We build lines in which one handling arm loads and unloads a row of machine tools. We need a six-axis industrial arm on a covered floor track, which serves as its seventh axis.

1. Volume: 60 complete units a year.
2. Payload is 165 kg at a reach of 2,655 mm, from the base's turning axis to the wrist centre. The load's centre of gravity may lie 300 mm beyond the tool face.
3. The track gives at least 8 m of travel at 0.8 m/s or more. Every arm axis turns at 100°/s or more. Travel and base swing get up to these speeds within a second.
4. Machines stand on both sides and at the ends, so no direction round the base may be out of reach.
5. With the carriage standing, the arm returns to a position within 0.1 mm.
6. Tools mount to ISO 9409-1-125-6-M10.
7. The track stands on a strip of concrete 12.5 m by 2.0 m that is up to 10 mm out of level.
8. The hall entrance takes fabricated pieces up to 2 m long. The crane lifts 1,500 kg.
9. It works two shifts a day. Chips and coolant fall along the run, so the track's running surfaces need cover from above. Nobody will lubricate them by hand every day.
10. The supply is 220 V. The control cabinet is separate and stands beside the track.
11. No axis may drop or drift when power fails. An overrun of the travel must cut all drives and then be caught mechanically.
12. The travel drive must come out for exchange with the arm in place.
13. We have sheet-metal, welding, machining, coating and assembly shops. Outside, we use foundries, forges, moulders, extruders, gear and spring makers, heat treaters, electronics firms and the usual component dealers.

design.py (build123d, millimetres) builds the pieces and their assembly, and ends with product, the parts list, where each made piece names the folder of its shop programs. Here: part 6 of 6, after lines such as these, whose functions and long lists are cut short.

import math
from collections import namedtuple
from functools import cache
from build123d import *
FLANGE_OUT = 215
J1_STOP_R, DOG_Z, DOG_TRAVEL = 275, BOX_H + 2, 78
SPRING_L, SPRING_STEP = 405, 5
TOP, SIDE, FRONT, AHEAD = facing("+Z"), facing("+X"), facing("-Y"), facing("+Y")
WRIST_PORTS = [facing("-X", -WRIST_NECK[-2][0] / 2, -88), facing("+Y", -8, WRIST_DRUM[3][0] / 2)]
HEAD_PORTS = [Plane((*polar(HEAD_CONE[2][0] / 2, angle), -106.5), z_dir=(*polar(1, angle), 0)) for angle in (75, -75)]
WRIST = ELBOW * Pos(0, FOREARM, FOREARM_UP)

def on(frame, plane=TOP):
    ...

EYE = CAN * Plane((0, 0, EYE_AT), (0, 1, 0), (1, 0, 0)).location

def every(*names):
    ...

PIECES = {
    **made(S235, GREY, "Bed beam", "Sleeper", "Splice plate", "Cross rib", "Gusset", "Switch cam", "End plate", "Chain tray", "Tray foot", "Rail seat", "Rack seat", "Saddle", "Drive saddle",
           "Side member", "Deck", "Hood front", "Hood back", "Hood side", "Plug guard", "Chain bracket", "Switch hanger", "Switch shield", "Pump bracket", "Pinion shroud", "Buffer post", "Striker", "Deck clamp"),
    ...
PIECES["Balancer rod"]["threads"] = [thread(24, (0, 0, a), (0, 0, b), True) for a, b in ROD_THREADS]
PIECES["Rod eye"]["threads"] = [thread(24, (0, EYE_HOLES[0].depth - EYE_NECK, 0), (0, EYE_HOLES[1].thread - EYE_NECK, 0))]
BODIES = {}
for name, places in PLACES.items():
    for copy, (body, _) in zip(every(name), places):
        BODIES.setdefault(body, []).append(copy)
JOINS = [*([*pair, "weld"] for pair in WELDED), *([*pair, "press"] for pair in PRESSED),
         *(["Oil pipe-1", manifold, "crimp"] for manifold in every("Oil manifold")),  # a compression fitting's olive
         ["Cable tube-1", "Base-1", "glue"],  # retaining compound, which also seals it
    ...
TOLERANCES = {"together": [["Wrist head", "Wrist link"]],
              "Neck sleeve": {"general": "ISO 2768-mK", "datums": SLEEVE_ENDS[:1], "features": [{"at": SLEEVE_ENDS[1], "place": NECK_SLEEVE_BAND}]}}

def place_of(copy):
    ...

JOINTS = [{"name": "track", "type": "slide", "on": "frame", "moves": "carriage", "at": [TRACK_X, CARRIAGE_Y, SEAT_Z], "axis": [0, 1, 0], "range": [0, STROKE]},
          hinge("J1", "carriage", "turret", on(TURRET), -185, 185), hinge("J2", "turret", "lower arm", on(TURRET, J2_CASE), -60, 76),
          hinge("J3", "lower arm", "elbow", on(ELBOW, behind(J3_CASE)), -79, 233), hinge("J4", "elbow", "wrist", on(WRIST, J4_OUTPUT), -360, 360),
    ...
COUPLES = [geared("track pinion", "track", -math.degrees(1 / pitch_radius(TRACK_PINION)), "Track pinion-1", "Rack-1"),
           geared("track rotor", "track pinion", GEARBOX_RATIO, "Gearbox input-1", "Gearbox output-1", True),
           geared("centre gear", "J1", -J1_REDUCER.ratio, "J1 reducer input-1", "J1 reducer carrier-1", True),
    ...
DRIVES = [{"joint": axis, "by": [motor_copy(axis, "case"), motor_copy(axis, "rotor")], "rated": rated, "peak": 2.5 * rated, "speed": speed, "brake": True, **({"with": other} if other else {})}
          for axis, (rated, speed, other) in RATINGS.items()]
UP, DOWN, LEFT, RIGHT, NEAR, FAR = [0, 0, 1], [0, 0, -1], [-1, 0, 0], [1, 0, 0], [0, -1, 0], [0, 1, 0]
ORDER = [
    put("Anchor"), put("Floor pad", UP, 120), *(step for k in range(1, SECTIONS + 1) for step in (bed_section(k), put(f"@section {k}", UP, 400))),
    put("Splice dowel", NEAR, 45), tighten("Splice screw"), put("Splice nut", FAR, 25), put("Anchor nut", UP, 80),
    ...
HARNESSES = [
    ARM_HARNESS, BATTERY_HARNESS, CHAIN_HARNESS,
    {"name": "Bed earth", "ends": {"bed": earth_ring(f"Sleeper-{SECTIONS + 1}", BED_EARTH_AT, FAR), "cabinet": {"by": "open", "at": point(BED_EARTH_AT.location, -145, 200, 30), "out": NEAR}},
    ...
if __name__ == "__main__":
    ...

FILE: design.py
    product = {
        "name": "Six-axis robot on a covered floor track",
        "yearly": 60,
        "pieces": PIECES,
        "bodies": BODIES,
        "joins": JOINS,
        "tolerances": TOLERANCES,
        "joints": JOINTS,
        "couples": COUPLES,
        "followers": [{"joint": "dog", "between": ["Stop dog-1", "Stop pin-1"], "pushed": True}],
        "stops": [{"joint": "dog", "at": at, "between": ["Stop dog-1", "Dog guide-1"]} for at in (-DOG_TRAVEL, DOG_TRAVEL)],
        "loops": [{"between": ["rod", "lower arm"], "at": list(EYE.position), "axis": RIGHT}],
        "springs": [{"copy": copy, "from": ["can", list(place_of(copy).offset(SPRING_L).origin)], "to": ["rod", list(place_of(copy).origin)]} for copy in every("Outer spring", "Middle spring", "Inner spring", "Core spring")],
        "drives": DRIVES,
        "tools": [{"on": "Tool flange-1", "at": list(on(WRIST, TOP.offset(-FLANGE_OUT)).origin), "payload_kg": 165}],
        "harnesses": HARNESSES,
        "order": ORDER,
        "stands": False,
        "mounted": every("Anchor", "Floor pad"),
        "show": [{"move": {"track": 1500, "J1": -90, "J2": -15, "J3": -30, "J5": 105}, "seconds": 1.8},
                 {"move": {"J2": 30, "J3": 0, "J5": 120, "J6": 90}, "seconds": 1},
                 {"move": {"J2": -15, "J3": -30, "J5": 105}, "seconds": 0.9},
                 {"move": {"track": 400, "J1": 100, "J4": 180, "J5": 160, "J6": -90}, "seconds": 1.9},
                 {"move": {"J2": 45, "J3": 5, "J5": 140}, "seconds": 1},
                 {"move": {"track": 0, "J1": 0, "J2": 0, "J3": 0, "J4": 0, "J5": 0, "J6": 0}, "seconds": 1.4}],
        # The arm's 1,090 kg, with estimates for the track: 250 kg a metre, and 480 kg for the carriage.
        "spec": {"grams": 4250000, "volts": 220, "mates": [["Tool flange-1", "PCD 125"]],
                 "flows": [{"of": "grease", "bar": 1, **{mouth: list(on(WRIST, seat.offset(-9)).origin) for mouth, seat in zip(("in", "out"), seats)}} for seats in (WRIST_PORTS, HEAD_PORTS)]},
    }
